Mines keep asking us for a floor-standing feeder cabinet for their underground switch rooms, the ones with no explosion risk. It takes one outgoing circuit off the room's main bus through a circuit breaker: 1140 V, 50 Hz, unearthed network, 630 A continuous in a 40 °C room. The network can feed 15 kA for a second with a 30 kA peak, and the breaker has to clear that. We need 8 kV impulse and IP54. It must trip on overload, on short circuit, if its control supply is lost, and when insulation to earth falls to 20 kΩ. Plan on 300 a year.

It stands in a row of 800 mm wide cabinets with a 2200 mm top line, on four 14 mm foundation holes at 650 x 756. Stay within 1 m deep and 2.5 m high over everything, and under 400 kg, because it goes in by hoist with a spreader beam. The row's bus is three 40 x 10 copper bars on edge, 1990 mm up, centred 545, 620 and 695 mm behind the body's front, with 13.5 mm holes 20 and 60 mm from each bar end. One 240 mm² cable per phase comes up from below, 30 mm over the sheath, with an M12 lug. Doors must open 100° with neighbours in place.

Safety sells this. The operator isolates the breaker with the main door shut, and gets at least 25 mm of gap. Nobody may be able to isolate it under load, or open the main door before it's isolated. If the powered closing gear fails, an electrician must still get it closed by hand within a minute, without pushing or pulling harder than 150 N. A breaker must be replaceable from the front without touching bus or cables. We have our own sheet metal, welding, machining, winding and wiring shops, and suppliers for castings, forgings, stampings, mouldings, extrusions, printed parts, laminates, plating, heat treatment and circuit boards.

## Design

**What the fault and the row demand**

The steady current is the easy part. The bus is 40 x 10, and the same section for my own bars gives 630 / 400 = 1.6 A/mm². The fault sizes the supports. With 30 kA peak and bars 75 mm apart, the middle bar sees about 0.87 × 2×10⁻⁷ × 30,000² / 0.075 = 2.1 N/mm, and it bends on its thin side. If I hold the bars only near their ends, 700 mm apart, the bending moment is 1,455 N × 700 / 8 = 127 N·m. The section at the 13.5 mm tap hole is (40 − 13.5) × 10² / 6 = 442 mm³, so the stress is 288 MPa and the bar stays bent. Slotted laminate combs 380 mm apart, with the load rounded up to 900 N, bring it to 97 MPa. Between two such cabinets the span is 420 mm, and the stress about 105 MPa. I take the combs.

**Isolation: move the breaker, or add a switch?**

A fixed breaker needs a second 630 A switch in series to isolate it, and six bar joints undone to replace it. The brief forbids the second. So the breaker is a truck whose six copper blades slide into sprung jaws on a fixed cradle. The bus sits high at the rear, the breaker behind a window in the middle of the front, and the cables leave low at the rear. A steel partition separates the breaker's bay from the bus side.

The truck moves 50 mm. Connected, a blade reaches 17 mm into its jaw. Fully out, the gap is 50 − 17 = 33 mm, and an insulating shutter has dropped across it. At the test position, 40 mm out, the gap is only 23 mm, so test does not count as isolated and the door stays locked there.

I compare a racking lever with a screw. A lever is quick but needs a lock at every position. An M16 x 2 screw has a lead angle of about 2.5°, well below the friction angle, so it holds wherever it stops. It takes 25 turns, with a folding crank that stows in the truck. The screw fills a 20 mm long bronze nut at every position.

**Three interlocks**

- A cam on the cradle floor lifts a bar within 6 mm of travel. The bar trips the breaker and keeps it tripped until test.
- If the contacts still stay shut, a second bar, hung on the pole shaft, stands in a slotted strip on the floor and stops the truck after 7 mm, or about 10 mm once a hard crank has bent it against its guide. The blades are then still 7 mm inside their jaws, gripped by their tips. Cranking at 4 N·m against that stop gives about 4 / (0.00735 × 0.22) = 2.5 kN, so a 6 mm steel guide backs the bar just above the strip.
- A sprung hook on the cradle holds the main door. A pin on the truck lifts it clear at about 45 mm of travel, where the gap is 45 − 17 = 28 mm. With the hook's nose 3 mm further back, the door would come free just as the gap reaches 25 mm, with nothing to spare for tolerances.

The operator cranks through a small window door, with the main door shut.

**Closing: a solenoid or a spring?**

The closing spring works between 135 and 750 N over 44 mm, which is 19 J. Delivered in about 60 ms, that is over 300 W of mechanical power. A solenoid doing it directly would draw several times that, and the control transformer gives 500 VA. So I store the energy. A gear motor moves a ratchet of 15° pitch one tooth a turn, 14 turns at 120 rpm, or 7 s. A handle moves the same shaft two teeth a stroke: 198° / 30° makes 7 strokes. The spring's torque stays below 750 N × 22 mm = 16.5 N·m. Through the pawl's mean ratio of 0.9 and a 155 mm lever that is at most about 96 N; for the ratio's change over the stroke I allow 115 N.

A cam straightens a toggle and shuts three poles. A trip latch lets the toggle collapse, whatever the cam is doing. A blocking lever keeps ON from firing the spring into closed poles.

**Breaking 15 kA in air**

The first pole to clear sees 1.5 × 1140 × √2 / √3 = 1,396 V. Each gap between steel plates holds about 70 V, so 20 gaps, or 1,400 V, would just do for that. But with two earth faults on different phases, one on each side of the breaker, a single pole can face 1140 × √2 = 1,612 V, and 20 gaps fall 212 V short. So I take 24 gaps: a front runner, 23 splitters and a rear runner, for 1,680 V. One plate fewer gives 1,610 V and falls short. At 4 mm apiece the four extra splitters make the chute 16 mm longer. It reaches forward under the pole's upper tie rod, so shell and truck keep their outside sizes. Each pole has four main fingers with silver-nickel tips and a longer arcing finger with tungsten-copper, which parts last. The contacts open 130 × sin 12° less 3 mm of wipe, or 24 mm. The main fingers' four 50 mm² braids carry 15 kA at 75 A/mm², which warms the copper by about 30 K in a second.

**Body, processes and bought parts**

A bolted frame with panels would need a seal at every panel. A welded body needs seals mainly at doors, gland plate and bus openings. It is 2 mm sheet on a channel base. A third millimetre over some 8.4 m² of skin adds 66 kg and would take my piece-by-piece sum past 400 kg. Door foam of 8 mm is pressed to 5.5 mm on folded lips.

At 300 a year, sheet and plate parts are laser cut and folded; the doors' corners need reliefs, which are welded shut. Levers are cut from plate, then reamed; latching noses, pawl tips, closing cam, ratchets, roller and trip shaft are hardened. Pole shells, 900 of each half, and contact carriers are pressed from thermoset, with 0.5 to 1° of draft on most walls. Insulating walls are routed laminate. Flags, buttons and pull grips are printed nylon. Motor, release coils, switches, current transformers, isolator, fuses, relays, locks, hinges, glands and fasteners are bought.

Protection comes from pole sensors and a trip controller, plus a relay that injects DC through a star-point reactor to measure insulation. Both act by dropping the undervoltage release, so losing the supply also trips.

**Order of assembly**

Weld and coat the body; bolt in rails, gland plate and earth bar; build and fit the cradle; fit outgoing bars, droppers and bus, and torque the joints; fit the wired control plates and guards. Set the mechanism and then the poles on the truck's deck, bolt on the side plates, top plate, controller and cover, set the truck on its runners and slide it in. Hang the doors, fit the header, finish the wiring, test.

**Check against the brief**

- Row width 800, bus (1990 mm up, 545, 620 and 695 mm back), foundation (14 mm holes at 650 x 756) and cable interfaces (M50 glands, M12 lugs): met. Top line 2200: the header's edge keeps to it, but a small ear at each corner rises 15 mm above it. Unless the mines agree to the ears, they must be cut down.
- Depth: 889 mm from selector knob to roof edge, met. Height: 2,233 mm over the lifting eyes, met.
- Mass: estimated at 320 kg, and 354 kg when I add up the pieces. Met on both; to be weighed. A straight lift on two eyes puts 177 kg on each, rated 230 kg.
- Doors: 110°, met.
- Isolating with the main door shut: met, since the racking socket lies 20 mm inside the window's opening. Isolating gap: 33 mm, met. No isolating under load: from connected, closed contacts stop the truck within about 10 mm at 4 N·m, or 57 N on the 70 mm crank. That the lock bar withstands a harder pull isn't shown, and has to be worked out before release. At test, where the blades already stand 23 mm clear, the contacts may be closed for trials, and the truck can then still be cranked out. Main door held until isolated: missed for now, because a hand through the open window can lift the hook, which still needs a shield before release. Its shape has to be worked out: it must close the hook off on every side that a hand can reach, yet let in the door's tab, let out the truck's pin, and fit the 13 mm between hook and breaker cover. The truck itself frees the door where the gap is 28 mm, 3 mm more than asked; to be tested.
- Closing by hand: 7 strokes and the ON button in a minute leave 7.5 s for each, met; 115 N on the handle, and the push on the button, to be measured against 150 N.
- Replacement from the front: met. The runners pull out 240 mm with 110 mm still engaged, and a hoist lifts the breaker off.
- 630 A at 40 °C: to be tested. I estimate 250 W of loss and 20 K of air rise.
- 15 kA for 1 s, 30 kA peak, 8 kV impulse, IP54: to be tested.
- Clearing 15 kA: to be tested, and the weakest point. It rests on a sum: 24 gaps hold 1,680 V, only 68 V more than the 1,612 V that a single pole can face on a double earth fault. A recovery voltage that overshoots by more than 4% uses that up, so the overshoot has to be calculated, and splitters added if need be. For that fault one pole alone has to be tested at 1,140 V. The sum also needs the arc to run right to the chute's front end. On the way there the front runner's foot passes eight splitters, about 4 mm from their edges. Should the arc jump across at the foot's end, only 16 gaps are left, or 1,120 V, too few even for the first pole to clear. The tests have to show that it doesn't; if it does, the foot's sides must be insulated or the splitters' notches widened there.
- Overload, short-circuit and 20 kΩ trips: to be tested. Trip on lost supply: by the release's own spring; its force against the trip shaft under the latch's full load is still to be calculated and tested. A dip in the control supply can drop a healthy feeder. The mines have yet to say how long a dip it must ride through, which would need a delay unit.
- 300 a year: the processes suit it; not costed.

One change due before release isn't in the model yet: the shield over the hook.

design.py (build123d, millimetres) builds the pieces and their assembly, and ends with product, the parts list, where each made piece names the folder of its shop programs. Its other words: bodies: what moves as one, the first standing still; joins: how the copies of a body hold; joints: a tree, each at 0 in the pose drawn; stops: copies that meet at the end of a range; loops: pins that close a linkage; couples: gears, screws, belts and cables; followers: pushed along until they touch; springs: their two ends; order: each copy with the way it comes from, and how far; show: about six seconds of the product at work; stands: false if it is held, hung or bolted down; mounted: what a wall, door or bench holds; slings: cloth or cord fast to two bodies; yearly: how many are made in a year; spec: the ratings, loads, sizes and flows of such a product; drives: what moves each axis; tools: tool points with their payload; harnesses: wires and cables with their ends, holds and runs, cut to length. Part 1 of 10:

FILE: design.py
"""Mine feeder cabinet, 1140 V 630 A, IP54, with a draw-out air circuit breaker."""

import math
from functools import cache, partial

from build123d import *


# ---------------------------------------------------------------- plane geometry
def polar(radius, angle, about=(0, 0)):
    return about[0] + radius * math.cos(math.radians(angle)), about[1] + radius * math.sin(math.radians(angle))


def heading(a, b):
    return math.degrees(math.atan2(b[1] - a[1], b[0] - a[0]))


def rel(point, origin):
    return point[0] - origin[0], point[1] - origin[1]


def turned(point, angle, to=(0, 0)):
    """A lever's point, once the lever is turned by angle and its pivot is put at `to`."""
    return polar(math.hypot(*point), heading((0, 0), point) + angle, to)


def elbow(a, to_a, b, to_b, hand):
    """Where links of these lengths from a and b meet; hand 1 is left of the line from a to b."""
    span = math.dist(a, b)
    return polar(to_a, heading(a, b) + hand * math.degrees(math.acos((to_a**2 + span**2 - to_b**2) / (2 * to_a * span))), a)


def corners(u, v):
    return [(a * u, b * v) for a in (-1, 1) for b in (-1, 1)]


# ---------------------------------------------------------------- sizes: body and doors
VOLTS, CONTROL_VOLTS = 1140, 220
WIDTH, HEIGHT = 800, 2200
DEPTH = 800
HALF = WIDTH / 2
T = 2  # sheet of body and doors; the inside bend radius is one thickness throughout
BEND = 2 * T
BASE_H, BASE_T, BASE_SIDE_W, BASE_CROSS_W = 40, 3, 25, 40
FLOOR_Z = BASE_H + T
ANCHOR_X, ANCHOR_Y, ANCHOR_D = 325, 22, 14  # foundation holes at 650 x 756
ROOF_Z, ROOF_FALL, ROOF_EAVE = 2183, 1.5, 34  # underside at the front, slope, drip edge at the rear
HEADER_H, HEADER_D, HEADER_LEAN, HEADER_NOSE = 60, 30, 12, 9  # its depth at the foot; the face leans forward, up to a bevelled nose
HEADER_EAR = (12, 15)  # width and rise
HEADER_STUD_Z = 2160
HEADER_STUDS = [(x, HEADER_STUD_Z) for x in (-300, 0, 300)]
EYE_X, EYE_SEAT, LIFT_BLOCK, LIFT_BLOCK_H = 350, 2188, 30, 70
LIFT_BLOCK_PLAY, ROOF_COLLAR = 2, 46  # all round in the roof; a collar that is dropped over each block shuts the gap

DOOR_W, DOOR_Y, DOOR_D = 796, -28, 22  # width, outer face, depth of the pan
MAIN_DOOR, CONTROL_DOOR, REAR_DOOR = (40, 1728), (1740, 2128), (40, 2128)  # lower and upper edges
LIP_IN, LIP_Y = 16, -20.5  # sealing lips: inside the door's edge, and their tips
OPENING_X = DOOR_W / 2 - LIP_IN - T
GASKET_W, GASKET_T = 10, 8  # foam, squeezed 31%
HINGE_X, HINGE_Y, DOOR_SWING = -391, -21, 110  # concealed hinges, so far forward that the door opens beside the next cabinet's
HINGE_L, HINGE_KNUCKLE, HINGE_PIN, HINGE_FLANGE = 55, 27, 6, 14  # the door's flange is shallower on this side
HINGE_Z = {"main door": (200, 880, 1560), "control door": (1820, 2048), "rear door": (250, 1084, 1918)}
LOCK_X = 357
LOCK_Z = {"main door": (155, 1658), "control door": (1934,), "rear door": (250, 1084, 1918)}
STIFFENER_X, STIFFENER_L = 315, 1440

WINDOW_X, WINDOW_Z, WINDOW_W, WINDOW_H, WINDOW_D, WINDOW_GAP = 15, 1385, 434, 460, 16, 2.5
SIGHT_X, SIGHT_W, SIGHT_H = -9, 326, 400  # the clear opening
PANE_T, PANE_LAP = 4, 8
PANE_SEAL_T, PANE_SPACER = 4, 6  # foam, squeezed 30%
PANE_STUDS = [(s * (SIGHT_W / 2 + 13), z) for s in (-1, 1) for z in (-180, -60, 60, 180)] + corners(55, SIGHT_H / 2 + 13)
SURROUND_D = 20
BUTT, BUTT_T, BUTT_Z, BUTT_HOLES = 40, 5, (-127, 127), (12.5, 12)  # outside hinges of the window door
BUTT_X = WINDOW_X - WINDOW_W / 2 - 1
WINDOW_LOCK_X = 187

PILOT_X, LAMP_Z, BUTTON_Z, PILOT_HOLE = (-70, 0, 70), 1920, 1840, 22.3  # 22 mm hole
TAG_DROP = 42
PILOT_TRAVEL = 4
RIVET_D, RIVET_HOLE, PLATE_T = 3, 3.1, 1
PLATES = {  # width, height, corner radius, rivets' distance from the edge, rivets
    "Mine mark plate": (120, 84, 2, 5, 4),
    "Warning plate": (200, 80, 2, 5, 4),
    "Rating plate": (130, 82, 2, 5, 4),
    "Legend tag": (52, 17, 4, 6, 2),
    "Rear rating plate": (140, 75, 2, 5, 4),
    "Rear warning plate": (140, 32, 15.5, 10, 2),
}
PLATES_ON = {
    "main door": [("Mine mark plate", -325, 1679), ("Mine mark plate", -201, 1679), ("Warning plate", 0, 1077), ("Rating plate", 0, 124)],
    "control door": [("Legend tag", x, z - TAG_DROP) for z in (LAMP_Z, BUTTON_Z) for x in PILOT_X],
    "rear door": [("Mine mark plate", -198, 1600), ("Mine mark plate", 198, 1600), ("Rear rating plate", 0, 1600), ("Rear warning plate", 0, 1494)],
}

# ---------------------------------------------------------------- sizes: inner frame
UPRIGHT_X, UPRIGHT_Y, UPRIGHT_TOP, GRID = 365, 62, 2150, 25  # perforated face, its row of holes
COMPARTMENT_Y, SHELF_Z = 300, 1722
PARTITION_Y, PARTITION_TOP, PARTITION_GROMMET = 431, 1740, (-261, 1345)
BUS_LEVEL, SHELF_LEVEL, CRADLE_LEVEL, POST_LEVEL, CLEAT_LEVEL = LEVELS = (1925, 1700, 1125, 775, 325)
RAIL, RAIL_T, RAIL_RISE = 40, 3, 22  # angle rails; a depth rail's top lies RAIL_RISE above its bolts
RAIL_BOLT_X = 343
CONTROL_PLATE_STUDS = [(x, z) for x in (-285, 285) for z in (1825, 2085)]
BUS_WINDOW, BUS_WINDOW_AT = (190, 100), (620, 1990)
BUS_COVER_STUDS = [(u, v) for u in (-85, 0, 85) for v in (-64, 64)]
WALL_STUDS = [turned(p, 0, BUS_WINDOW_AT) for p in BUS_COVER_STUDS]
GLAND_Y, GLAND_OPENING, GLAND_HOLE = 570, (380, 140), 50.3  # gland hole M50
GLAND_STUDS = [(u, v) for u in (-195, -65, 65, 195) for v in (-85, 85)]
SITE_GLANDS = {32: (41, [(-160, 0)]), 25: (32, [(160, -30), (160, 30)])}  # flats and places: the earth conductor; the remote-control and metering cables
SEAL_T, SQUEEZE = 2, 0.3  # flat rubber seals
DOOR_SWITCH_X, DOOR_SWITCH_Y, DOOR_SWITCH_Z = 270, 14, 72
EARTH_Z = {"main door": 240, "control door": 1790, "rear door": 240, "window door": 1230}  # studs for the doors' earth leads
DOOR_EARTH_X, SILL_EARTH_Y = -260, 60  # the tall doors' leads end on the floor, behind the sills
BODY_EARTH_X, BODY_EARTH_Y = 100, 730  # M10 studs: outside on the base, and on the floor under the earth bar
TIE_MOUNTS = [(-150, 1880, 0), (-200, 1940, 90), (-290, 1940, 90)]  # inside the control door: x, z, turn
BAY_Y, BAY_Z = 40, 1150  # the breaker's datum: its face when connected, and the cradle's underside
HOOK_X, HOOK_T, HOOK_TAB_Z = 168.9, 5, 315

# ---------------------------------------------------------------- sizes: bars and auxiliaries
POLE_PITCH = 95
POLES = (-POLE_PITCH, 0, POLE_PITCH)
BAR_W, BAR_T, BAR_R, BAR_HOLE, BAR_END = 40, 10, 12, 13.5, (20, 60)  # bar 40x10, bar end 40
SLEEVE_T = 0.8
BUS_Y, BUS_Z, BUS_L = (545, 620, 695), BUS_WINDOW_AT[1], 730
COMB_X, COMB_Y, COMB_H, COMB_T = 190, (475, 750), 35, 20
CRADLE_BOLT_X, CRADLE_RAIL_Y = 190, (100, 400)
POST_RAIL_Y, POST_H, CLEAT_RAIL_Y, EARTH_BAR_Y = 475, 50, 525, 700
RAIL_PITCH, RAIL_DROP = POLE_PITCH / 2, 19  # a cross rail's holes; those of its hanging leg lie RAIL_DROP under its seat
FEEDER_Y, FEEDER_END_Z = POST_RAIL_Y + RAIL / 2 + POST_H, 640  # outgoing bars: front face, lower end
METER_CT_Z, RING_CT_X, CLEAT_BOLTS = 1040, 3 * RAIL_PITCH, [k * RAIL_PITCH for k in (-3, -1, 1, 3)]
CABLE_D, LUG_PALM = 30, 7
DROPPER_TAP_Z, FEEDER_TAP_Z, RING_T = 1455, 1210, 1  # M6 screws for the fuses' leads; a ring terminal's thickness
EARTH_LUG_T, EARTH_LUG_END, RING_END = 2.5, (34, 0, 6), (22, 0, 3)
LOOM_BRACKET_Y, LOOM_BRACKET_L = 100, 38
RING_CT_MOUNT = (115, 65, 28)  # tie mount on the ring transformer
EARTH_POINTS = (-200, -100, 0, 100, 200)  # bolts along the earth bar: riser, cradle, site, floor, site
PLATE_BOLT_X = 5 * RAIL_PITCH
POWER_PLATE_Y, POWER_PLATE_Z = CRADLE_RAIL_Y[1] - RAIL / 2 - T, (310, 1144)
FUSE_RAIL, POWER_GROMMETS = (0, 1010, 250), [(-170, 1060), (170, 1060)]  # rails and ducts: x, z, length
FUSE_BRIDGE, FUSE_BRIDGE_SCREWS = (260, 56, 85), corners(142, 18)  # it lifts the fuse rail, so that isolator and holders are worked through the hood
FUSE_WINDOWS = [(-66, 56, 47), (27, 134, 100)]  # in the hood, round their noses: x, width, height
COUPLING_AT, COUPLING_BOARD, COUPLING_POSTS, COUPLING_RISE = (7, 825), (70, 180), corners(28, 83), 23  # the dropping resistors, beside the reactor
COUPLING_PADS, COUPLING_PLUG_X, CLINCH_PILLAR_D = {"J2": (-11.5, 55), "J3": (24, 55)}, 12, 7.2
COIL_RAIL, POWER_TIES = (-15, 660, 100), [(x, 565) for x in (-250, -100, 100, 250)]
FRONT_GUARD, FRONT_GUARD_Z, FRONT_GUARD_POSTS, FRONT_GUARD_GAP = (520, 420), 900, corners(245, 195), 130
GUARD_T, GUARD_W, REAR_GUARDS = 4, 2 * OPENING_X - 6, {"Bus guard": ((1105, 2107), BUS_LEVEL), "Cable guard": ((560, 1150), POST_LEVEL)}  # they lap at the cradle's level
MAGNETICS = {  # place; limbs as (middle, width); window height, yoke, stack; spacer, screw, its length; bobbin wall, builds
    "Transformer": dict(at=(-110, 810), limbs=((-62.5, 25), (0, 50), (62.5, 25)), wound=(0,), window=75, yoke=25, stack=60, spacer=30, screw=(6, 100), wall=1.5, leads=(-9, 9), builds={"primary": 11, "barrier": 1, "secondary": 9}),  # EI core 150
    "Reactor": dict(at=(120, 810), limbs=((-50, 20), (0, 20), (50, 20)), wound=(-50, 0, 50), window=74, yoke=20, stack=30, spacer=20, screw=(6, 60), wall=1.5, leads=(7,), builds={"winding": 7, "wrap": 1}),
}
COIL_MARGIN, COIL_INSULATION = 7, ("barrier", "wrap")  # the copper ends so far from the flanges, and the aramid paper runs right up to them
CONTROL_PLATE_Y, CONTROL_PLATE_Z = COMPARTMENT_Y - 10 - T, 1935
DEVICE_RAIL, TERMINAL_RAIL, DUCTS = (-75, 2022, 250), (10, 1860, 350), [(0, 1933, 500), (0, 1787, 500)]
DUCT_W, DUCT_D, DUCT_PITCH, CONTROL_TIES = 40, 60, 20, [(-220, 2095), (-280, 2020), (280, 1940)]
LEAKAGE_AT, LEAKAGE_FEET, LEAKAGE_BOSSES, LEAKAGE_CORNERS = (170, 2045), [(-40, 0), (40, 0)], corners(60, 43), corners(74, 49)
LEAKAGE_CASE, LEAKAGE_BOARD, LEAKAGE_RISE, BOARD_T = (160, 110, 42), (134, 100), 12, 1.6
LEAKAGE_PLUGS = {"J1": -30, "J2": -10, "J3": 30, "J4": -20, "J5": 24}  # x along the board's lower edge; J4 and J5: y along its right edge
LEAKAGE_WINDOWS = (90, 76)  # for those plugs
LEAKAGE_BUTTONS, LEAKAGE_BUTTON_PLUG = {"Test button": (-35, 33), "Reset button": (-5, 33)}, (45, 33)  # in the lid; their lead's socket
END_STOP_SCREW, BRIDGE_PIN = (0, 8), (2.5, 16)
SHELF_Y, SHELF_BOLT_Y, SHELF_GROMMETS = (6, 299), (100, 250), [(-290, 190), (290, 190)]

# ---------------------------------------------------------------- sizes: breaker, as (y, z) from its datum
# What the window shows
COVER_W, COVER_Z, COVER_D, FACE_W, FACE_Z, FACE_D, COVER_T, COVER_DRAFT = 306, (77, 386), 60, 282, (94, 341), 30, 3, 2
COVER_SCREWS = [(x, z) for x in (-137.5, 137.5) for z in (87, 354)]
PUSH_X, PUSH_Z, PUSH, PUSH_TRAVEL, FLAG_Z = 26, 263, 25, 10, 221
CONTROLLER_AT, CONTROLLER, DISPLAY_V, RESET_V = (-94, 217.5), (81, 234, 47), 56, 106
FAULT_LAMPS, KEYS_V = [(-14, 26), (-8, 8), (2, -16), (20, -22), (22, 27)], -46  # the lamps lie along the trip curve
KEYS = [(u, KEYS_V + v) for v in (10, -10) for u in (-20, 0, 20)]
HANDLE_X, HANDLE_TOP, HANDLE_SWING = 64.2, 324, 50
COWL_X, COWL_Z, COWL_R, COWL_RISE = (47, 146), (FACE_Z[0], 343), 38, 6  # the round-topped right third, over handle and motor
DISH_X, DISH_STEP, DISH_SLOPE = 110, 4, 35  # the arched hollow beside the handle
DISH_TIERS = [(56, (110, 332)), (44, (116, 308)), (32, (122, 292))]  # width, foot and crown of each step
KEY_BLANK, KEY_BLANK_Z = (22, 15), 291  # knock-out for a key lock, over the on button
RACK_Z, CRANK_X, SECONDARY_W, SECONDARY_Z, SECONDARY_WAYS = 40, -100, 260, 408, 24
SECONDARY_PITCH, SECONDARY_RIB, SECONDARY_ENTRY = 10, 2, 14  # the socket's screws and wires lie so far above its underside
SECONDARY_X = [(k - (SECONDARY_WAYS - 1) / 2) * SECONDARY_PITCH for k in range(SECONDARY_WAYS)]
PLUG_NOSE, SOCKET_TIERS, SECONDARY_BACK = -55, (-35, -24), 22  # from each strip's fixing screws
# Cradle and truck
CRADLE_X, CRADLE_T, CRADLE_Y, CRADLE_H, CRADLE_FOOT = 172, 3, (40, 380), 433, 208
CRADLE_SLING, CRADLE_EARTH, BEAM_TIES = (280, 400), (302, 116), [(75, 16), (150, 16)]  # lifting hole; earth bolt; x and height of the ties' holes in the top beam
EARTH_STRIP_Y, EARTH_STRIP, EARTH_STRIP_BOLTS = (124, 308), (30, 5), [(y, CRADLE_EARTH[1]) for y in (136, 160)]
EARTH_LEAF, EARTH_LEAF_BOLTS = (36, 1.5), [(CRADLE_EARTH[0] - 22, CRADLE_EARTH[1]), CRADLE_EARTH]
WALL_T, WALL_BOLTS = 10, [(x, z) for x in (-193, 193) for z in (100, 380)]
RACK_TRAVEL, PULL_TRAVEL, RACK_PITCH = 50, 240, 2  # the truck is racked along the runners; these are then pulled out with it
RACK_HEAD, RACK_SOCKET, COLLAR_D, COLLAR_BORE = (22, 12), (10.1, 2), 24, 16.03  # the socket: across its flats, and its floor
RUNNER_X, RUNNER_T, RUNNER_Y, RUNNER_Z = 147.5, 12, (36, 390), (38, 68)
TRUCK_STUDS, STUD_HEAD, STUD_SHANK = [(115, 59), (255, 59)], (12, 12), (8, 18)  # the truck lies on these in notches of the runners
CROSSBAR_Y, CROSSBAR_T, RACK_NUT, NUT_PEG, NUT_PEG_X = (317, 367), 6, (60, 30, 20), (10, 26), 19  # the nut drops over two pegs on the runners' crossbar
SCREW_END, SCREW_THREAD, SCREW_KEEPER = CROSSBAR_Y[0] + RACK_NUT[2] + RACK_TRAVEL + 9, 88, 5  # a cross pin near its end keeps the nut on
GUIDE_Y, GUIDE_W, BEARER_W, GUIDE_T, GUIDE_BLOCK = (40, 338), 25, 20, 8, (12, 60)
RUNNER_LATCH, RUNNER_LATCH_PIN = (80, 46), 6  # an indexing plunger on each side locks the runners at home and pulled out
PULL_STOP = (GUIDE_Y[0] + GUIDE_BLOCK[1] + PULL_TRAVEL + 6.5, sum(RUNNER_Z) / 2)  # a screw in each runner, whose head meets the guide block
TRUCK_X, PLATE, DECK_Z, DECK_Y, TRUCK_TOP = 142.5, 4, 76, (30, 290), COVER_Z[1]
UPPER_Z, LOWER_Z = TERMINAL_Z = (250, 138)
TERMINAL_Y, TERMINAL_LEAD, TERMINAL_SCREW_Y, STAB_Y, JAW_BOLT_Y, STAB_EAR_X = (264, 353), 2.5, 273, (357, 472), 364, 27
JAW_Y, JAW_RELIEF, JAW_T, JAW_LEAD = (-28, -23, 15), (-18, 7), 6, 30  # from its bolts: nose, first land, heel; the hollow between the lands
MASK_Y, MASK_Z, SHUTTER_T, SHUTTER_Z, SHUTTER_DROP, BLADE_WINDOW = 331, (79, 319), 4, (116, 307), 32, (BAR_W + 6, BAR_T + 4)  # it laps the windows by 18
MASK_X, MASK_POSTS, HOOD_Z, HOOD_TABS, HOOD_TAB_W = CRADLE_X - 1, [(x, z) for x in (-152, 152) for z in (88, 310)], (99, 299), (-110, 0, 110), 30
SHUTTER_Y, SHUTTER_DWELL, SHUTTER_PIN_D = MASK_Y - SHUTTER_T, 23.5, 12  # the shutter follows the blades' tips down once the truck has gone so far
SHUTTER_GUIDES, SHUTTER_SCREW_X, SHUTTER_SCREW_Z = [(x, z) for x in (-152, 152) for z in (138, 262)], 145, (222, 244)
SHUTTER_PIN, HOOK_PIN, HOOK_PIVOT, HOOK_STOP, HOOK_ANCHOR = (290, 207), (170, 300), (215, 325), (190, 315), (240, 365)
SHUTTER_RAMP_X, SHUTTER_ANCHOR = 162, (316, 140)  # a spring pulls each ramp down to this pin
SHUTTER_PADLOCK, PADLOCK_HOLE, PADLOCK_SPAN = (296, 211), 10, 25  # with the shutter down, a shackle goes through the right ramp and the cradle's side
POINTER_AT, POINTER_SWING, POINTER_TEST, POINTER_POST = (79, 88), 25, -16, (25, 71.7)  # in plan
POINTER_T = 5
LOCK_BAR_X, LOCK_BAR_GUIDE, TEST_TRAVEL = -117.4, (107, 120), 40
LOCK_SLOT_AT, LOCK_SLOT = (LOCK_BAR_X + 3, 106.5), (10, 14)  # in plan
LOCK_PLAY, STRIP_H = 8, 10
DECK_H, RIB_X = 60, 15
SECONDARY_SCREW_X, FIXED_BLOCK_Y, MOVING_BLOCK_Y, BEAM_Y = 110, 80, 86, (-20, 24)
TOP_SCREWS, CONTROLLER_SCREWS, MOTOR_SCREWS = [(80, 371), (155, 371)], [(68, 130), (68, 305)], [(70, 103), (95, 138), (132, 138)]
CONTROLLER_CORNERS, CONTROLLER_BOSSES, CONTROLLER_EARS = corners(35.5, 112), [(u, v) for u in (-29, 29) for v in (-95, -20, 95)], corners(18, 122.5)
CONTROLLER_BOARD, CONTROLLER_FACE, BOARD_DEPTH = (68, 206), (3, 5.5), 18  # depths behind the case's rim
CONTROLLER_PLUGS, DISPLAY_PINS = {"J1": (-8, 90), "J2": (-8, -85), "J3": (24, -5)}, -16  # supply and trip, sensors, reset button
TRUCK_SLING, TRUCK_EARTH, TRUCK_GROMMET = (158, 338), (125, 155), (35, 133)
LOOM_Y, LOOM_TIES, LOOM_NOTCH_Z = 166, (270, 195, 158), 115  # the loom is tied to the mechanism plates' rear edges
CRANK_D, CRANK_JOINTS, CRANK_L, CRANK_TONGUE = 12, (70, 140), 276, (11, 4)  # the folding crank, from under its knob
CRANK_KNOB, CRANK_HEX = (16, 14, 4), 12
CRANK_TUBE, CRANK_RING, CRANK_GROOVE = (15, 12.6), (9, 2), (9.2, 59, 62)  # its guide; the O-ring that keeps it in, and that ring's groove in the grip
CRANK_MOUTH, CRANK_LEAD = 13.6, 1.6  # the tube's lead-in for that ring, 17 degrees
# Poles
SHELL_Y, SHELL_T, SHELL_DRAFT, INNER_WALL_Y = (175, 310), 5, 1, 288
SHUT_OFF = 3  # degrees at which the halves of a mould meet
SENSOR_LEAD_Z, CHAMBER_FLOOR, BARRIER_TOP = 97.5, (100.5, 106.5), 404  # the sensor's leads run under the chamber's floor; the shell's sides rise beside the vent
TIE_RODS = [(y, z) for y in (186, 299) for z in (87, 375)]
LINK_WINDOW, LINK_WINDOW_X = (207, 248), 9
LINK_GAP = 8.8  # between a pole's two links, for a crank of 8 mm plate
GAS_SLIDE, GAS_SLIDE_Y, GAS_SLIDE_WINDOW, GAS_SLIDE_TRAVEL = (26, 66, 2), 176.2, (18, 19), (-4, 20)  # it rides on the links, and keeps that window shut
CARRIER_PIVOT, CARRIER_OPEN, CARRIER_LUG, FINGER_PIVOT, FINGER_SPRING_Z = (242, 120), 12, (-34, 105), (9, 85), 112
FINGERS, FINGER_T, FINGER_WIPE = [k * 8.1 for k in range(-2, 3)], 8, 3.8  # wipe in degrees: 3 at the tip
BRAID_W, BRAID_T, BRAID_PALM = 7.6, 10, (-6, 13, 6.5)  # a tail's 50 mm2 of copper fill two thirds of it; the solid palm's ends and thickness
MAIN_TIP, ARCING_TIP, ARCING_LEAD, ARCING_BLOCK = 45, 60, 2.2, (32, 20, 15)  # the middle finger makes first and breaks last, by so many degrees more wipe
BUFFER_D, CARRIER_BACK = 24, -24  # the three buffers take the 6 J of opening
BUFFER_AT = turned((CARRIER_BACK - BUFFER_D / 2, 60), CARRIER_OPEN, CARRIER_PIVOT)
FINGER_EYE = 6.3  # loose on the pin, so that each finger beds on the fixed tip by itself
CHUTE_Y, CHUTE_Z, CHEEK_X, CHUTE_SLOTS = (198.3, 287), (262, 378), 39.3, [187 + 4 * k for k in range(24)]  # the front runner, and 23 splitters
CHUTE_FRONT = (182.3, 362)  # under the upper tie rod the chute reaches forward to this y, up to this height
SPLITTER_T, SPLITTER_Z, SPLITTER_NOTCH, SPLITTER_TAB = 1.5, (264, 348), [(23, 264), (23, 279), (3, 300), (3, 308)], (310, 334)
FRONT_RUNNER_FOOT, ARC_FILTER = (222, 288), (78, 8)  # the foot ends just over the open finger's horn; the filter's length and thickness
# Stored-energy mechanism
FRAME_X, FRAME_BOLTS = 38, [(57, 75), (57, 160)]
SHAFT_D, HUB_BORE, BUSH_D, BUSH_BORE, BUSH_FLANGE = 16, 15.97, 20, 16.1, (26, 2)  # a bush closes by 0.04 when it is pressed in
SLIP_BORE, STEADY_BORE = 16.03, 16.8  # of hubs that pass over a journal; of the outer bushes, which only steady the pole shaft's ends
KEY_W, KEY_L, KEYSEAT, KEYWAY_TOP = 5, 10, 3, 10.3  # DIN 6885
POLE_SHAFT, CAM_SHAFT, TRIP_SHAFT, LATCH_ROD, HANDLE_ROD, ANCHOR_ROD = (138, 262), (98, 165), (55, 288), (45, 190), (16, 157), (92, 350)
POLE_ARM, POLE_LINK, TOGGLE_LINK, ROLLER_R, LATCH_PIN = 32, 48, 48, 10, (60, 235)
LUG_OPEN = turned(CARRIER_LUG, CARRIER_OPEN, CARRIER_PIVOT)
ARM_OPEN, ARM_SHUT = [elbow(POLE_SHAFT, POLE_ARM, lug, POLE_LINK, -1) for lug in (LUG_OPEN, turned(CARRIER_LUG, 0, CARRIER_PIVOT))]
POLE_SWING = heading(POLE_SHAFT, ARM_SHUT) - heading(POLE_SHAFT, ARM_OPEN)
MAIN_ARM, MAIN_WAY = 36, -115  # when open, the toggle pushes 21 degrees off this arm
MAIN_PIN, MAIN_PIN_SHUT = [polar(MAIN_ARM, MAIN_WAY + swing, POLE_SHAFT) for swing in (0, POLE_SWING)]
KNEE, KNEE_SHUT = [elbow(LATCH_PIN, TOGGLE_LINK, pin, TOGGLE_LINK, -1) for pin in (MAIN_PIN, MAIN_PIN_SHUT)]
CAM_LOW, CAM_HIGH = math.dist(KNEE, CAM_SHAFT) - ROLLER_R, math.dist(KNEE_SHUT, CAM_SHAFT) - ROLLER_R
POLE_STOP = polar(MAIN_ARM, MAIN_WAY + POLE_SWING + 12.8, POLE_SHAFT)  # keeps the toggle from going over centre
CAM_RISE, CAM_CLIFF, CAM_IDLE = (130, 232), 91, 22
OPENING_PIN, OPENING_SPRING_X = polar(32, 157, POLE_SHAFT), 130
CRANK_PIN, CLOSING_SPRING_X = polar(22, 254, CAM_SHAFT), -72  # 18 degrees past dead centre; the pawls drive it to 16, where the spring gives 4 N m
CLOSING_TURN, PROP_PIN = 162, polar(30, 214, CAM_SHAFT)
LATCH_RIM, LATCH_NOSE, LATCH_HEEL, LATCH_SWING = math.dist(LATCH_ROD, TRIP_SHAFT) - 0.5, heading(LATCH_ROD, TRIP_SHAFT) - 3.55, 46, 30
STOP_ROD, LATCH_SPRING = turned((85, -5), LATCH_HEEL, LATCH_ROD), [(52, 212), polar(70, -12, (52, 212))]
TRIP_COILS, CLOSING_COIL, COIL_X, COIL_STROKE, COIL_SPRING_RISE = (81, 318), (88, 100), 22, 12, 12
SOLENOIDS = {  # length and duty
    "Pushing": (46, "200 W for 0.1 s, sprung back"),
    "Holding": (62, "two windings and an economiser, pulls in with 45 N at 400 W for 0.1 s, held in at 6 W, sprung out"),
}
TRIP_SHAFT_D, TRIP_JOURNAL, TRIP_SHOULDER, PADDLE_TAB = 12, 6, FRAME_X - 0.3, (8, 22)  # the tab's edges, above the shaft
# Between connected and test, a cam on the cradle's floor lifts the trip bar, which holds the half shaft turned
TRIP_BAR_X, TRIP_BAR_GUIDE, TRIP_BAR_R, TRIP_BAR_LIFT = 0.1 - FRAME_X, (69, 205), 4, 6.5
TRIP_BAR_AT, TRIP_BAR_FOOT = (TRIP_BAR_X + 3, TRIP_BAR_GUIDE[0]), CRADLE_T + STRIP_H + TRIP_BAR_R - TRIP_BAR_LIFT
# While the poles are shut, a sprung lever that is loose on the pole shaft stands before the closing prop's finger; a pin on the
# middle crank draws it away as they open. If the prop is still held when they shut, the lever waits on the finger's back.
BLOCKING_R, BLOCKING_T, BLOCKING_PIN, BLOCKING_EYE = 32, 8, polar(24, 26, POLE_SHAFT), polar(18, 188, POLE_SHAFT)
PROP_FINGER = elbow(LATCH_ROD, math.sqrt(math.dist(LATCH_ROD, POLE_SHAFT) ** 2 - (BLOCKING_R + 1) ** 2), POLE_SHAFT, BLOCKING_R + 1, 1)  # its tip moves straight at the shaft
BLOCKING_WAY, BLOCKING_ANCHOR = heading(POLE_SHAFT, PROP_FINGER), polar(51, -80, BLOCKING_EYE)
PROP_SPRING_PIN = (CLOSING_COIL[0] - 32, CLOSING_COIL[1] + COIL_SPRING_RISE)
TEETH, TOOTH_TIP, TOOTH_ROOT, LAST_TOOTH, HAND_WHEEL_TURN = 24, 35, 31, 258, -123
PAWL_L, PAWL_TAIL, MOTOR_PAWL_TAIL, MOTOR_THROW, MOTOR_REACH = 43, (-2.5, -14), (-8, -12), 12, 55  # the rocker swings 25 degrees for a tooth of 15
HAND_PAWL_WAY, HOLDING_PAWL_WAY, MOTOR_PAWL_WAY = 40.9, 66.8, 151
PAWL_T, PAWL_GROUND = 6, 0.1  # the plate, and what is ground off each face, so that the pawl is free on its screw's shoulder
PAWL_NOSE = (3.5, 17)  # a blunt nose's height, and the pawl's angle to the wheel's tangent
HAND_PAWL = polar(28, -48, HANDLE_ROD)  # a stroke sweeps 45 degrees of ratchet for two teeth
HOLDING_PAWL, MOTOR_PAWL = [polar(60, way, CAM_SHAFT) for way in (216, 302)]  # each stroke of motor or handle ends 4 degrees past the holding pawl's tooth
MOTOR_SHAFT = polar(MOTOR_REACH, -70, CAM_SHAFT)
MOTOR_PIN = elbow(CAM_SHAFT, math.sqrt(MOTOR_REACH**2 - MOTOR_THROW**2), MOTOR_SHAFT, MOTOR_THROW, -1)  # at the end of its push
ROCKER_X, MOTOR_CRANK_X, ROCKER_SWING = 49.4, 59, 2 * math.degrees(math.asin(MOTOR_THROW / MOTOR_REACH))
HAND_ANCHOR = polar(36, 212, turned(PAWL_TAIL, HAND_PAWL_WAY, HAND_PAWL))
HOLDING_ANCHOR = polar(36, 240, turned(PAWL_TAIL, HOLDING_PAWL_WAY, HOLDING_PAWL))
MOTOR_ANCHOR = polar(36, 309, turned(MOTOR_PAWL_TAIL, MOTOR_PAWL_WAY, MOTOR_PAWL))
GRIP_X, GRIP_Y, GRIP_W, GRIP_T = (-HANDLE_ROD[0] - COWL_RISE, 10), (41, HANDLE_TOP - HANDLE_ROD[1]), 24.4, 2.5
GRIP_PINS, GRIP_PIN_HOLE, GRIP_RIBS, GRIP_RIB_T, GRIP_HOLLOW = [(0, 62), (0, 124)], 3.9, (52, 93, 134), 1.8, (GRIP_Y[1] - GRIP_W / 2, 3)
HANDLE_STOP_R, STAY_X, STAY_W = 30, 47, 16
HANDLE_STOP = polar(HANDLE_STOP_R, HANDLE_SWING, HANDLE_ROD)
STATE_FLAG, CHARGE_FLAG = (27, FLAG_Z), (70, FLAG_Z)
FLAG_PIN = polar(20, 135, STATE_FLAG)
CAM_HUBS = {"Closing cam": (-4, 0), "Prop arm": (14, 17), "Flag cam": (29.5, 30.5), "Spring crank": (-52.7, -47.7), "Motor ratchet": (42.7, 47.7), "Rocker hub": (48.7, 59)}  # x of the hub's left face, and of its key
PROP_X, HAND_WHEEL_X, LATCH_SPRING_X = 21, 58, -20
ROCKER_HUB = [(d, x - CAM_HUBS["Rocker hub"][0]) for d, x in ((26, ROCKER_X + 6.1), (32, HAND_WHEEL_X))]  # its journal and collar, and where they end
SPRING_PINS = {"Crank pin": (12, 40, 29.3, 6), "Opening pin": (8, 50, 39, 2.5)}  # with the hook's groove: its middle and width
ANCHOR_ROD_D, HOOK_GROOVE = 12, 0.75
PIN_PRESS, BUSH_PRESS = 0.03, 0.05  # ground pins and turned bushes are so much larger than their reamed holes
SWITCH_WAY, SWITCH_STROKE = 244, 6  # the limit switch snaps over at 4, with the spring crank 15 degrees past dead centre
AUXILIARY_WAY, SWITCH_CAM_X, SWITCH_CAM_R, SWITCH_CAM_RISE = 135, 66, (24, 29.5), (4, 22)
SWITCHES = {  # place and turn of the plunger's root; width, height, thickness; the roller's place; screws; terminals
    "Auxiliary switch": dict(at=polar(SWITCH_CAM_R[0] + 12, AUXILIARY_WAY, POLE_SHAFT), turn=AUXILIARY_WAY + 90, size=(40, 34, 31), roller=(9, SWITCH_CAM_X - FRAME_X - PLATE), screw=(4, 35), screws=[(-12, -26), (10, -8)], face=("x", -20, -16), pins=[(v, w) for w in (5.5, 15.5, 25.5) for v in (-5, -13, -21, -29)]),
    "Limit switch": dict(at=polar(39, SWITCH_WAY, CAM_SHAFT), turn=SWITCH_WAY + 90, size=(40, 20, 10), roller=(4.4, 5), screw=(3, 14), screws=[(-16, -5), (16, -5)], face=("z", 0, 4), pins=[(u, -14) for u in (-12, -4, 4, 12)]),
}


# ---------------------------------------------------------------- features
CUT = Mode.SUBTRACT
ON = (Align.CENTER, Align.CENTER, Align.MIN)
UNDER = (Align.CENTER, Align.CENTER, Align.MAX)


def across(axis, at):
    """The sketch plane square to an axis: x gives (y, z), y gives (x, z), z gives (x, y)."""
    return {"x": Plane.YZ.offset(at), "y": Plane.XZ.offset(-at), "z": Plane.XY.offset(at)}[axis]


def prism(axis, sketch, start, end, mode=Mode.ADD, taper=0):
    """Extrudes a sketch along an axis."""
    way = Vector(*[float(axis == a) for a in "xyz"]) * math.copysign(1, end - start)
    extrude(across(axis, start) * sketch, amount=abs(end - start), dir=way, taper=taper, mode=mode)


def block(xs, ys, zs, mode=Mode.ADD):
    with Locations((min(xs), min(ys), min(zs))):
        Box(abs(xs[1] - xs[0]), abs(ys[1] - ys[0]), abs(zs[1] - zs[0]), align=Align.MIN, mode=mode)


def bosses(axis, points, d, start, end, mode=Mode.ADD, taper=0):
    with BuildSketch() as rounds:
        with Locations(*points):
            Circle(d / 2)
    prism(axis, rounds.sketch, start, end, mode, taper)


def holes(axis, points, d, start, end):
    bosses(axis, points, d, start, end, CUT)


def barrel(d, start, end, mode=Mode.ADD):
    """A round step on the piece's own z axis."""
    bosses("z", [(0, 0)], d, start, end, mode)


def hexagon(flats, start, end, mode=Mode.ADD):
    with BuildSketch() as section:
        RegularPolygon(flats / 2, 6, major_radius=False)
    prism("z", section.sketch, start, end, mode)


def pads(axis, points, w, h, r, start, end, mode=Mode.ADD, taper=0):
    with BuildSketch() as shapes:
        with Locations(*points):
            if 2 * r >= min(w, h):
                SlotOverall(max(w, h), min(w, h), rotation=90 * (h > w))
            elif r:
                RectangleRounded(w, h, r)
            else:
                Rectangle(w, h)
    prism(axis, shapes.sketch, start, end, mode, taper)


def windows(axis, points, w, h, r, start, end, taper=0):
    pads(axis, points, w, h, r, start, end, CUT, taper)


def outline(*points, mode=Mode.ADD):
    """A polygon in the open sketch."""
    area = sum(a[0] * b[1] - a[1] * b[0] for a, b in zip(points, points[1:] + points[:1]))
    Polygon(*(points if area > 0 else points[::-1]), align=None, mode=mode)


def eyes(points, d, mode=CUT):
    """Circles in the open sketch: holes, unless they are added."""
    with Locations(*points):
        Circle(d / 2, mode=mode)


def arm(a, ra, b, rb, mode=Mode.ADD):
    """A lever's arm in the open sketch: two round ends and their tangents."""
    lean = math.degrees(math.acos((ra - rb) / math.dist(a, b)))
    way = heading(a, b)
    a1, b1, b2, a2 = polar(ra, way - lean, a), polar(rb, way - lean, b), polar(rb, way + lean, b), polar(ra, way + lean, a)
    rim = [Edge.make_line(a1, b1), Edge.make_three_point_arc(b1, polar(rb, way, b), b2), Edge.make_line(b2, a2), Edge.make_three_point_arc(a2, polar(-ra, way, a), a1)]
    add(Face(Wire(rim)), mode=mode)


def arched(us, vs, crown, foot):
    """A sketch between these sides, with its upper and its lower corners rounded."""
    with BuildSketch(mode=Mode.PRIVATE) as arch:
        with Locations((sum(us) / 2, sum(vs) / 2)):
            Rectangle(us[1] - us[0], vs[1] - vs[0])
        fillet(arch.vertices().group_by(Axis.Y)[-1], crown)
        fillet(arch.vertices().group_by(Axis.Y)[0], foot)
    return arch.sketch


def shrunk(span, by):
    return span[0] + by, span[1] - by


def folded(points, t, r=None):
    """The section of folded sheet: points run along one face, the metal lies to their left, bends have the inside radius r."""
    r = r or t
    path = [Vector(*p) for p in points]
    ways = [(b - a).normalized() for a, b in zip(path, path[1:])]
    lefts = [Vector(-w.Y, w.X) for w in ways]
    edges, ends = [], []
    for depth in (0, t):
        last = path[0] + lefts[0] * depth
        ends.append(last)
        for k, corner in enumerate(path[1:-1]):
            turn = math.atan2(ways[k].cross(ways[k + 1]).Z, ways[k].dot(ways[k + 1]))
            hand, face_r = (1, r + t) if turn > 0 else (-1, r)
            centre = corner - ways[k] * face_r * math.tan(abs(turn) / 2) + lefts[k] * hand * face_r
            arc = [centre + n * (depth - hand * face_r) for n in (lefts[k], (lefts[k] + lefts[k + 1]).normalized(), lefts[k + 1])]
            edges += [Edge.make_line(last, arc[0]), Edge.make_three_point_arc(*arc)]
            last = arc[2]
        ends.append(path[-1] + lefts[-1] * depth)
        edges.append(Edge.make_line(last, ends[-1]))
    return Face(Wire([*edges, Edge.make_line(ends[0], ends[2]), Edge.make_line(ends[1], ends[3])]))


def channel(w, depth, t):
    """The section of a U, its back on the first axis."""
    return folded([(-w / 2, depth), (-w / 2, 0), (w / 2, 0), (w / 2, depth)], t)


def pan(w, h, depth, t):
    """A sheet on z = 0 with four flanges folded up, relieved at the corners, which close to 0.5."""
    # The corners and their reliefs are then welded shut and dressed; the beads are left out
    flat_w, flat_h = w / 2 - 2 * t - 0.5, h / 2 - 2 * t - 0.5
    prism("y", channel(w, depth, t), -flat_h, flat_h)
    prism("x", channel(h, depth, t), -flat_w, flat_w)
    for s in (-1, 1):
        block((s * w / 2, s * (w / 2 - t)), (-h / 2 + t / 2, h / 2 - t / 2), (2 * t + 0.5, depth))
        block((-w / 2 + t + 0.5, w / 2 - t - 0.5), (s * h / 2, s * (h / 2 - t)), (2 * t + 0.5, depth))


def tie_bridges(points, start, end, turn=0):
    """Pairs of slots in a plate on z, for cable ties round a loom that runs along x, or is turned from there."""
    slots = [turned((0, s * 4.5), turn, p) for p in points for s in (-1, 1)]
    windows("z", slots, *((3, 8) if turn else (8, 3)), 1.5, start, end)


# ---------------------------------------------------------------- standard parts
PITCH = {3: 0.5, 4: 0.7, 5: 0.8, 6: 1, 8: 1.25, 10: 1.5, 12: 1.75, 16: 2}
FLATS = {3: 5.5, 4: 7, 5: 8, 6: 10, 8: 13, 10: 16, 12: 18}
NUT_H = {3: 2.4, 4: 3.2, 5: 4.7, 6: 5.2, 8: 6.8, 10: 8.4, 12: 10.8}
FLANGED = {5: (11.8, 5.4, 5), 6: (14.2, 6.6, 6), 8: (18, 8.1, 8), 10: (22, 9.2, 10)}  # flange, bolt's head, nut
PAN_HEAD = {2.9: (5.5, 2.4), 3: (5.6, 2.4), 4: (8, 3.1), 4.2: (8, 3.5), 5: (9.5, 3.7)}
CAP_HEAD = {4: 7, 5: 8.5, 6: 10, 8: 13}
E_CLIP = {6: (12, 0.7), 8: (16, 1), 9: (18.5, 1.1), 12: (23, 1.3)}
SHOULDER_D, SHOULDER_L, STUD_FLANGE = 7, 6.2, 0.8
CLINCH_HOLE, CLINCH_D = {4: 5.4, 5: 6.4, 6: 8.7}, {4: 7.9, 5: 8.7, 6: 11}
NECK_D, NECK_W, NECK_END = 2.8, 1.4, 3  # DIN 1469, 4 across: the neck, and its middle from the free end


def make_flange_bolt(d, length):
    flange, head, _ = FLANGED[d]
    with BuildPart() as bolt:
        barrel(d, -length, 0)
        barrel(flange, 0, 0.2 * d)
        hexagon(FLATS[d], 0.2 * d, head)
    return bolt.part


def make_flange_nut(d, high=None):
    flange, high = FLANGED[d][0], high or FLANGED[d][2]
    with BuildPart() as nut:
        barrel(flange, 0, 0.2 * d)
        hexagon(FLATS[d], 0.2 * d, high)
        barrel(d, 0, high, CUT)
    return nut.part


def make_hex_bolt(d, length):
    with BuildPart() as bolt:
        barrel(d, -length, 0)
        hexagon(FLATS[d], 0, 0.625 * d)
    return bolt.part


def make_nut(d, flats=None, high=None):
    with BuildPart() as nut:
        hexagon(flats or FLATS[d], 0, high or NUT_H[d])
        barrel(d, 0, high or NUT_H[d], CUT)
    return nut.part


def make_pan_screw(d, length):
    head, high = PAN_HEAD[d]
    with BuildPart() as screw:
        barrel(head, 0, high)
        fillet(screw.edges().sort_by(Axis.Z)[-1], 0.55 * high)
        barrel(d, -length, 0)
        with Locations((0, 0, high)):
            for angle in (0, 90):
                Box(0.5 * head, 0.12 * head, high, rotation=(0, 0, angle), mode=CUT)
    return screw.part


def make_cap_screw(d, length):
    with BuildPart() as screw:
        barrel(CAP_HEAD[d], 0, d)
        barrel(d, -length, 0)
        hexagon(round(0.8 * d), 0.45 * d, d, CUT)
    return screw.part


def make_countersunk_screw(d, length):
    with BuildPart() as screw:
        Cone(d / 2, 1.12 * d, 0.62 * d, align=UNDER)
        barrel(d, -length, -0.62 * d)
        hexagon(0.625 * d, -0.44 * d, 0, CUT)
    return screw.part


def make_shoulder_screw():
    """DIN 923 M5: the shoulder stands on z = 0."""
    with BuildPart() as screw:
        barrel(5, -7, 0)
        barrel(SHOULDER_D - 0.05, 0, SHOULDER_L)
        barrel(11, SHOULDER_L, SHOULDER_L + 2.7)
        block((-6, 6), (-0.6, 0.6), (SHOULDER_L + 1.4, SHOULDER_L + 3), CUT)
    return screw.part


def make_clinch_nut(d):
    high, shank = 2 if d < 6 else 4, 0.9
    with BuildPart() as nut:
        barrel(CLINCH_D[d], 0, high)
        barrel(CLINCH_HOLE[d], -shank, 0)
        barrel(d, -shank, high, CUT)
    return nut.part


def make_clinch_pillar(d, length):
    """Its head is pressed flush into the sheet, whose far face is z = 0."""
    with BuildPart() as pillar:
        barrel(CLINCH_PILLAR_D, -T, length)
        barrel(d, length - 12, length, CUT)
    return pillar.part


def make_weld_stud(d, length):
    with BuildPart() as stud:
        barrel(d + 1.5, 0, STUD_FLANGE)
        barrel(d, STUD_FLANGE, length)
    return stud.part


def make_rivet(d, grip):
    with BuildPart() as rivet:
        with BuildSketch(Plane.XZ):
            with Locations((0, 0), (0, -grip)):
                Ellipse(0.875 * d, 0.6 * d)
            Rectangle(2 * d, grip, align=(Align.CENTER, Align.MAX), mode=CUT)
            Rectangle(d, grip, align=(Align.CENTER, Align.MAX))
            split(bisect_by=Plane.YZ)
        revolve(axis=Axis.Z)
    return rivet.part


def make_pin(d, length):
    with BuildPart() as pin:
        barrel(d, 0, length)
        chamfer(pin.edges().filter_by(GeomType.CIRCLE), 0.4)
    return pin.part


def make_grooved_pin(d, length):
    """Three grooves at each end throw up ridges that bite in the holes; its middle is a plain journal."""
    with BuildPart() as pin:
        add(make_pin(d, length))
        with BuildSketch(Plane.XY, Plane.XY.offset(length - 3.5)):
            with PolarLocations(d / 2, 3):
                Rectangle(0.6, 0.6, rotation=45)
        extrude(amount=3.5, mode=CUT)
    return pin.part


def make_necked_pin(length):
    """A grooved pin whose neck takes a spring's loop."""
    neck = [length - NECK_END + s * NECK_W / 2 for s in (-1, 1)]
    with BuildPart() as pin:
        add(make_pin(4, length))
        barrel(4, *neck, CUT)
        barrel(NECK_D, *neck)
    return pin.part


def make_threaded_rod(d, length):
    with BuildPart() as rod:
        barrel(d, -length, 0)
    return rod.part


def make_set_screw(d, length):
    with BuildPart() as screw:
        barrel(d, -length, 0)
        hexagon(d / 2, -0.6 * d, 0, CUT)
    return screw.part


def make_ring(outside, bore, length):
    """A washer, spacer or roller, or the room that a coil spring fills."""
    with BuildPart() as ring:
        barrel(outside, 0, length)
        barrel(bore, 0, length, CUT)
    return ring.part


def make_hooked_spring(outside, wire, length):
    """The room that its coils fill, and an open hook at each end; the length goes to the middle of the hooks' wire."""
    r = (outside - wire) / 2
    with BuildPart() as spring:
        with BuildLine(Plane.XZ) as hook:
            Line((r, 2 * r), (r, r))
            CenterArc((0, r), r, 0, -210)
        with BuildSketch(Plane.XY.offset(2 * r)):
            eyes([(r, 0)], wire - 0.2, Mode.ADD)
        sweep(path=hook.line)
        split(bisect_by=Plane.XY)
        with Locations((0, 0, 2 * r - wire / 2)):
            add(make_ring(outside, outside - 2 * wire, (length + wire) / 2 - 2 * r))
        mirror(about=Plane.XY.offset(length / 2))
    return spring.part


def make_e_clip(groove):
    outside, thick = E_CLIP[groove]
    with BuildPart() as clip:
        barrel(outside, 0, thick)
        barrel(groove, 0, thick, CUT)
        block((0, outside), (-0.42 * groove, 0.42 * groove), (0, thick), CUT)
    return clip.part


def make_standoff(d, length):
    with BuildPart() as post:
        hexagon(FLATS[d], 0, length)
        barrel(d, 0, 12, CUT)
        barrel(d, length - 12, length, CUT)
    return post.part


def make_eye_bolt():
    """DIN 580 M10."""
    with BuildPart() as eye:
        with Locations((0, 0, 22.5)):
            Torus(17.5, 5, rotation=(90, 0, 0))
        block((-30, 30), (-10, 10), (-1, 2), CUT)
        Cone(12.5, 10, 8, align=ON)
        barrel(10, -17, 0)
    return eye.part


def make_tie_mount():
    """Its strap goes round a loom that runs along x."""
    with BuildPart() as mount:
        pads("z", [(0, 0)], 25, 25, 2, 0, 2)
        block((-6, 6), (-3, 3), (2, 6))
        block((-2.8, 2.8), (-3, 3), (2, 4.5), CUT)
    return mount.part

def make_snap_bushing():
    with BuildPart() as bushing:
        with BuildSketch(Plane.XZ):
            outline((18.5, 1.5), (23, 1.5), (23, 0), (20, 0), (20, -T), (20.5, -T), (19.6, -8), (18.5, -8))
        revolve(axis=Axis.Z)
        with Locations((0, 0, -0.5)):
            for angle in (0, 60, 120):
                Box(50, 2, 8, rotation=(0, 0, angle), align=UNDER, mode=CUT)
    return bushing.part


# ---------------------------------------------------------------- body
def roof_z(y):
    return ROOF_Z - y * math.tan(math.radians(ROOF_FALL))


def make_base_channel(width, length, anchors=()):
    """Along x, its back on z = 0."""
    with BuildPart() as base:
        Box(length, BASE_H, width, align=ON)
        windows("z", [(0, 0)], length, BASE_H - 2 * BASE_T, 0, BASE_T, width)
        if anchors:
            holes("y", [(x, ANCHOR_Y) for x in anchors], ANCHOR_D, -BASE_H, BASE_H)
    return base.part


def make_floor():
    with BuildPart() as floor:
        block((-HALF, HALF), (0, DEPTH), (0, T))
        holes("z", [(s * ANCHOR_X, y) for s in (-1, 1) for y in (ANCHOR_Y, DEPTH - ANCHOR_Y)], ANCHOR_D, 0, T)
        windows("z", [(0, GLAND_Y)], *GLAND_OPENING, 10, 0, T)  # cable entry
    return floor.part


def make_side_wall(hand, r=T):
    """The right wall, its outer face on x = 0, or its mirror image. Each edge has a return flange and a sealing lip."""
    lip = OPENING_X + T - HALF
    with BuildPart() as wall:
        prism("z", folded([(lip, LIP_Y), (lip, 0), (0, 0), (0, DEPTH), (lip, DEPTH), (lip, DEPTH - LIP_Y)], T, r), FLOOR_Z, HEIGHT)
        with BuildSketch() as sky:
            outline((-50, roof_z(-50)), (DEPTH + 50, roof_z(DEPTH + 50)), (DEPTH + 50, HEIGHT + 1), (-50, HEIGHT + 1))
        prism("x", sky.sketch, -50, 1, CUT)
        front, rear = (LIP_Y, T), (DEPTH - T, DEPTH - LIP_Y)
        below, above = (0, MAIN_DOOR[0] + LIP_IN), (CONTROL_DOOR[1] - LIP_IN, HEIGHT)
        between = (MAIN_DOOR[1] - LIP_IN, CONTROL_DOOR[0] + LIP_IN)
        for ys, zs in ((front, below), (front, between), (front, above), (rear, below), (rear, above)):
            block((lip - T, lip + T + 1), ys, zs, CUT)  # the lips end where the doors' flanges pass
        windows("x", [BUS_WINDOW_AT], *BUS_WINDOW, 10, -T, 0)  # for the bus to the next cabinet
        holes("x", WALL_STUDS, 6, -T, 0)
        if hand < 0:
            mirror(about=Plane.YZ, mode=Mode.REPLACE)
    return wall.part


def make_frame_rail(height, lower_lip, upper_lip, stud_holes=()):
    """A sill, lintel or mid rail: its web on y = 0 from z = 0 up, with sealing lips toward the doors."""
    line = [(LIP_Y, 0)] * lower_lip + [(T, 0), (T, height)] + [(LIP_Y, height)] * upper_lip
    with BuildPart() as rail:
        prism("x", folded(line, T), -OPENING_X, OPENING_X)
        reach = OPENING_X + 2 * T + 1
        block((-reach, reach), (0, T), ((BEND + 1) * lower_lip, height - (BEND + 1) * upper_lip))
        if stud_holes:
            holes("y", stud_holes, 7, 0, T)
    return rail.part


def make_roof():
    eave = DEPTH + ROOF_EAVE
    with BuildPart() as roof:
        prism("x", folded([(-BEND, HEIGHT - T - 1 - ROOF_Z), (-BEND, roof_z(-BEND) - ROOF_Z), (eave, roof_z(eave) - ROOF_Z), (eave, roof_z(eave) - ROOF_Z - 20)], T), -HALF, HALF)
        for s in (-1, 1):
            block((s * (HALF - BEND - 1), s * HALF), (-BEND, 1), (-1, 20), CUT)  # the upstand lies inside the header
        windows("z", [(s * EYE_X, y) for s in (-1, 1) for y in (UPRIGHT_Y, DEPTH - UPRIGHT_Y)], *[LIFT_BLOCK + 2 * LIFT_BLOCK_PLAY] * 2, LIFT_BLOCK_PLAY, -30, 10)
    return roof.part


def make_header():
    """A visor that lies on its face, y up from its lower edge. The face and the two cheeks run on above the top flange as ears."""
    def place(up, deep):
        return turned((up, deep), HEADER_LEAN)

    slope, (ear_w, ear_rise) = math.radians(HEADER_LEAN), HEADER_EAR
    brow, reach = HEADER_H - HEADER_NOSE, BEND + 0.5
    nose, ear = brow / math.cos(slope), (HEADER_H + ear_rise) / math.cos(slope)
    with BuildPart() as header:
        prism("y", channel(WIDTH, 2 * HEADER_D, T), -HEADER_D, ear)
        with BuildSketch() as cheek:
            outline((reach, 0), (reach, reach), place(1, reach), place(1, HEADER_D), place(HEADER_H, HEADER_D), place(HEADER_H, HEADER_D / 2), (ear, ear_w), (ear, 0))
        prism("x", cheek.sketch, -HALF, HALF, Mode.INTERSECT)
        block((ear_w - HALF, HALF - ear_w), (nose - reach, ear), (0, T), CUT)
        prism("x", folded([place(0, HEADER_D), (0, 0), (nose / 2, 0)], T), reach - HALF, HALF - reach)
        top = [(nose / 2, 0), (nose, 0), place(HEADER_H, HEADER_NOSE - brow * math.tan(slope)), place(HEADER_H, HEADER_D)]
        prism("x", folded(top, T), ear_w + T - HALF, HALF - ear_w - T)
    return header.part


def make_header_strap():
    """Stands on the header's lower flange, and carries the studs that hold it to the lintel"""
    with BuildPart() as strap:
        Box(WIDTH - 3 * BEND, 2 * (HEADER_STUD_Z - HEIGHT + HEADER_H - T), T, align=ON)
        holes("z", [(x, 0) for x, _ in HEADER_STUDS], 6, 0, T)
    return strap.part


def make_upright():
    """A Z section about the middle of its row of holes; its foot is spot welded to the side wall."""
    stand = HALF - T - UPRIGHT_X
    length = UPRIGHT_TOP - 2 * GRID
    with BuildPart() as upright:
        prism("z", folded([(0, 18), (0, -22), (stand - T, -22), (stand - T, -42)], T), -length / 2, length / 2)
        holes("x", [(0, k * GRID - length / 2) for k in range(1, length // GRID)], 9, 0, T)
    return upright.part


def make_lifting_block():
    with BuildPart() as lug:
        Box(LIFT_BLOCK, LIFT_BLOCK, LIFT_BLOCK_H, align=UNDER)
        barrel(10, -24, 0, CUT)
    return lug.part


def make_roof_collar():
    with BuildPart() as collar:
        with BuildSketch():
            RectangleRounded(ROOF_COLLAR, ROOF_COLLAR, 6)
            Rectangle(LIFT_BLOCK + 0.3, LIFT_BLOCK + 0.3, mode=CUT)
        extrude(amount=T)
    return collar.part


def rail_windows(seat):
    """For the two depth rails whose tops lie at this height, in a wall on y = 0; tongues shut them inside the rails' angle."""
    windows("y", [(s * (UPRIGHT_X - RAIL / 2), seat - RAIL / 2) for s in (-1, 1)], RAIL + 2, RAIL + 2, 0, 0, T)
    for s in (-1, 1):
        block((s * (UPRIGHT_X - RAIL - 1), s * (UPRIGHT_X - 2 * RAIL_T)), (0, T), (seat - RAIL - 1, seat - 2 * RAIL_T))


def make_compartment_wall():
    """Behind the control gear; the bus rails pass through its two windows."""
    with BuildPart() as wall:
        prism("z", channel(WIDTH - 2 * T, 22, T), 0, math.floor(roof_z(COMPARTMENT_Y + 22)) - SHELF_Z - T)
        rail_windows(BUS_LEVEL + RAIL_RISE - SHELF_Z - T)
    return wall.part
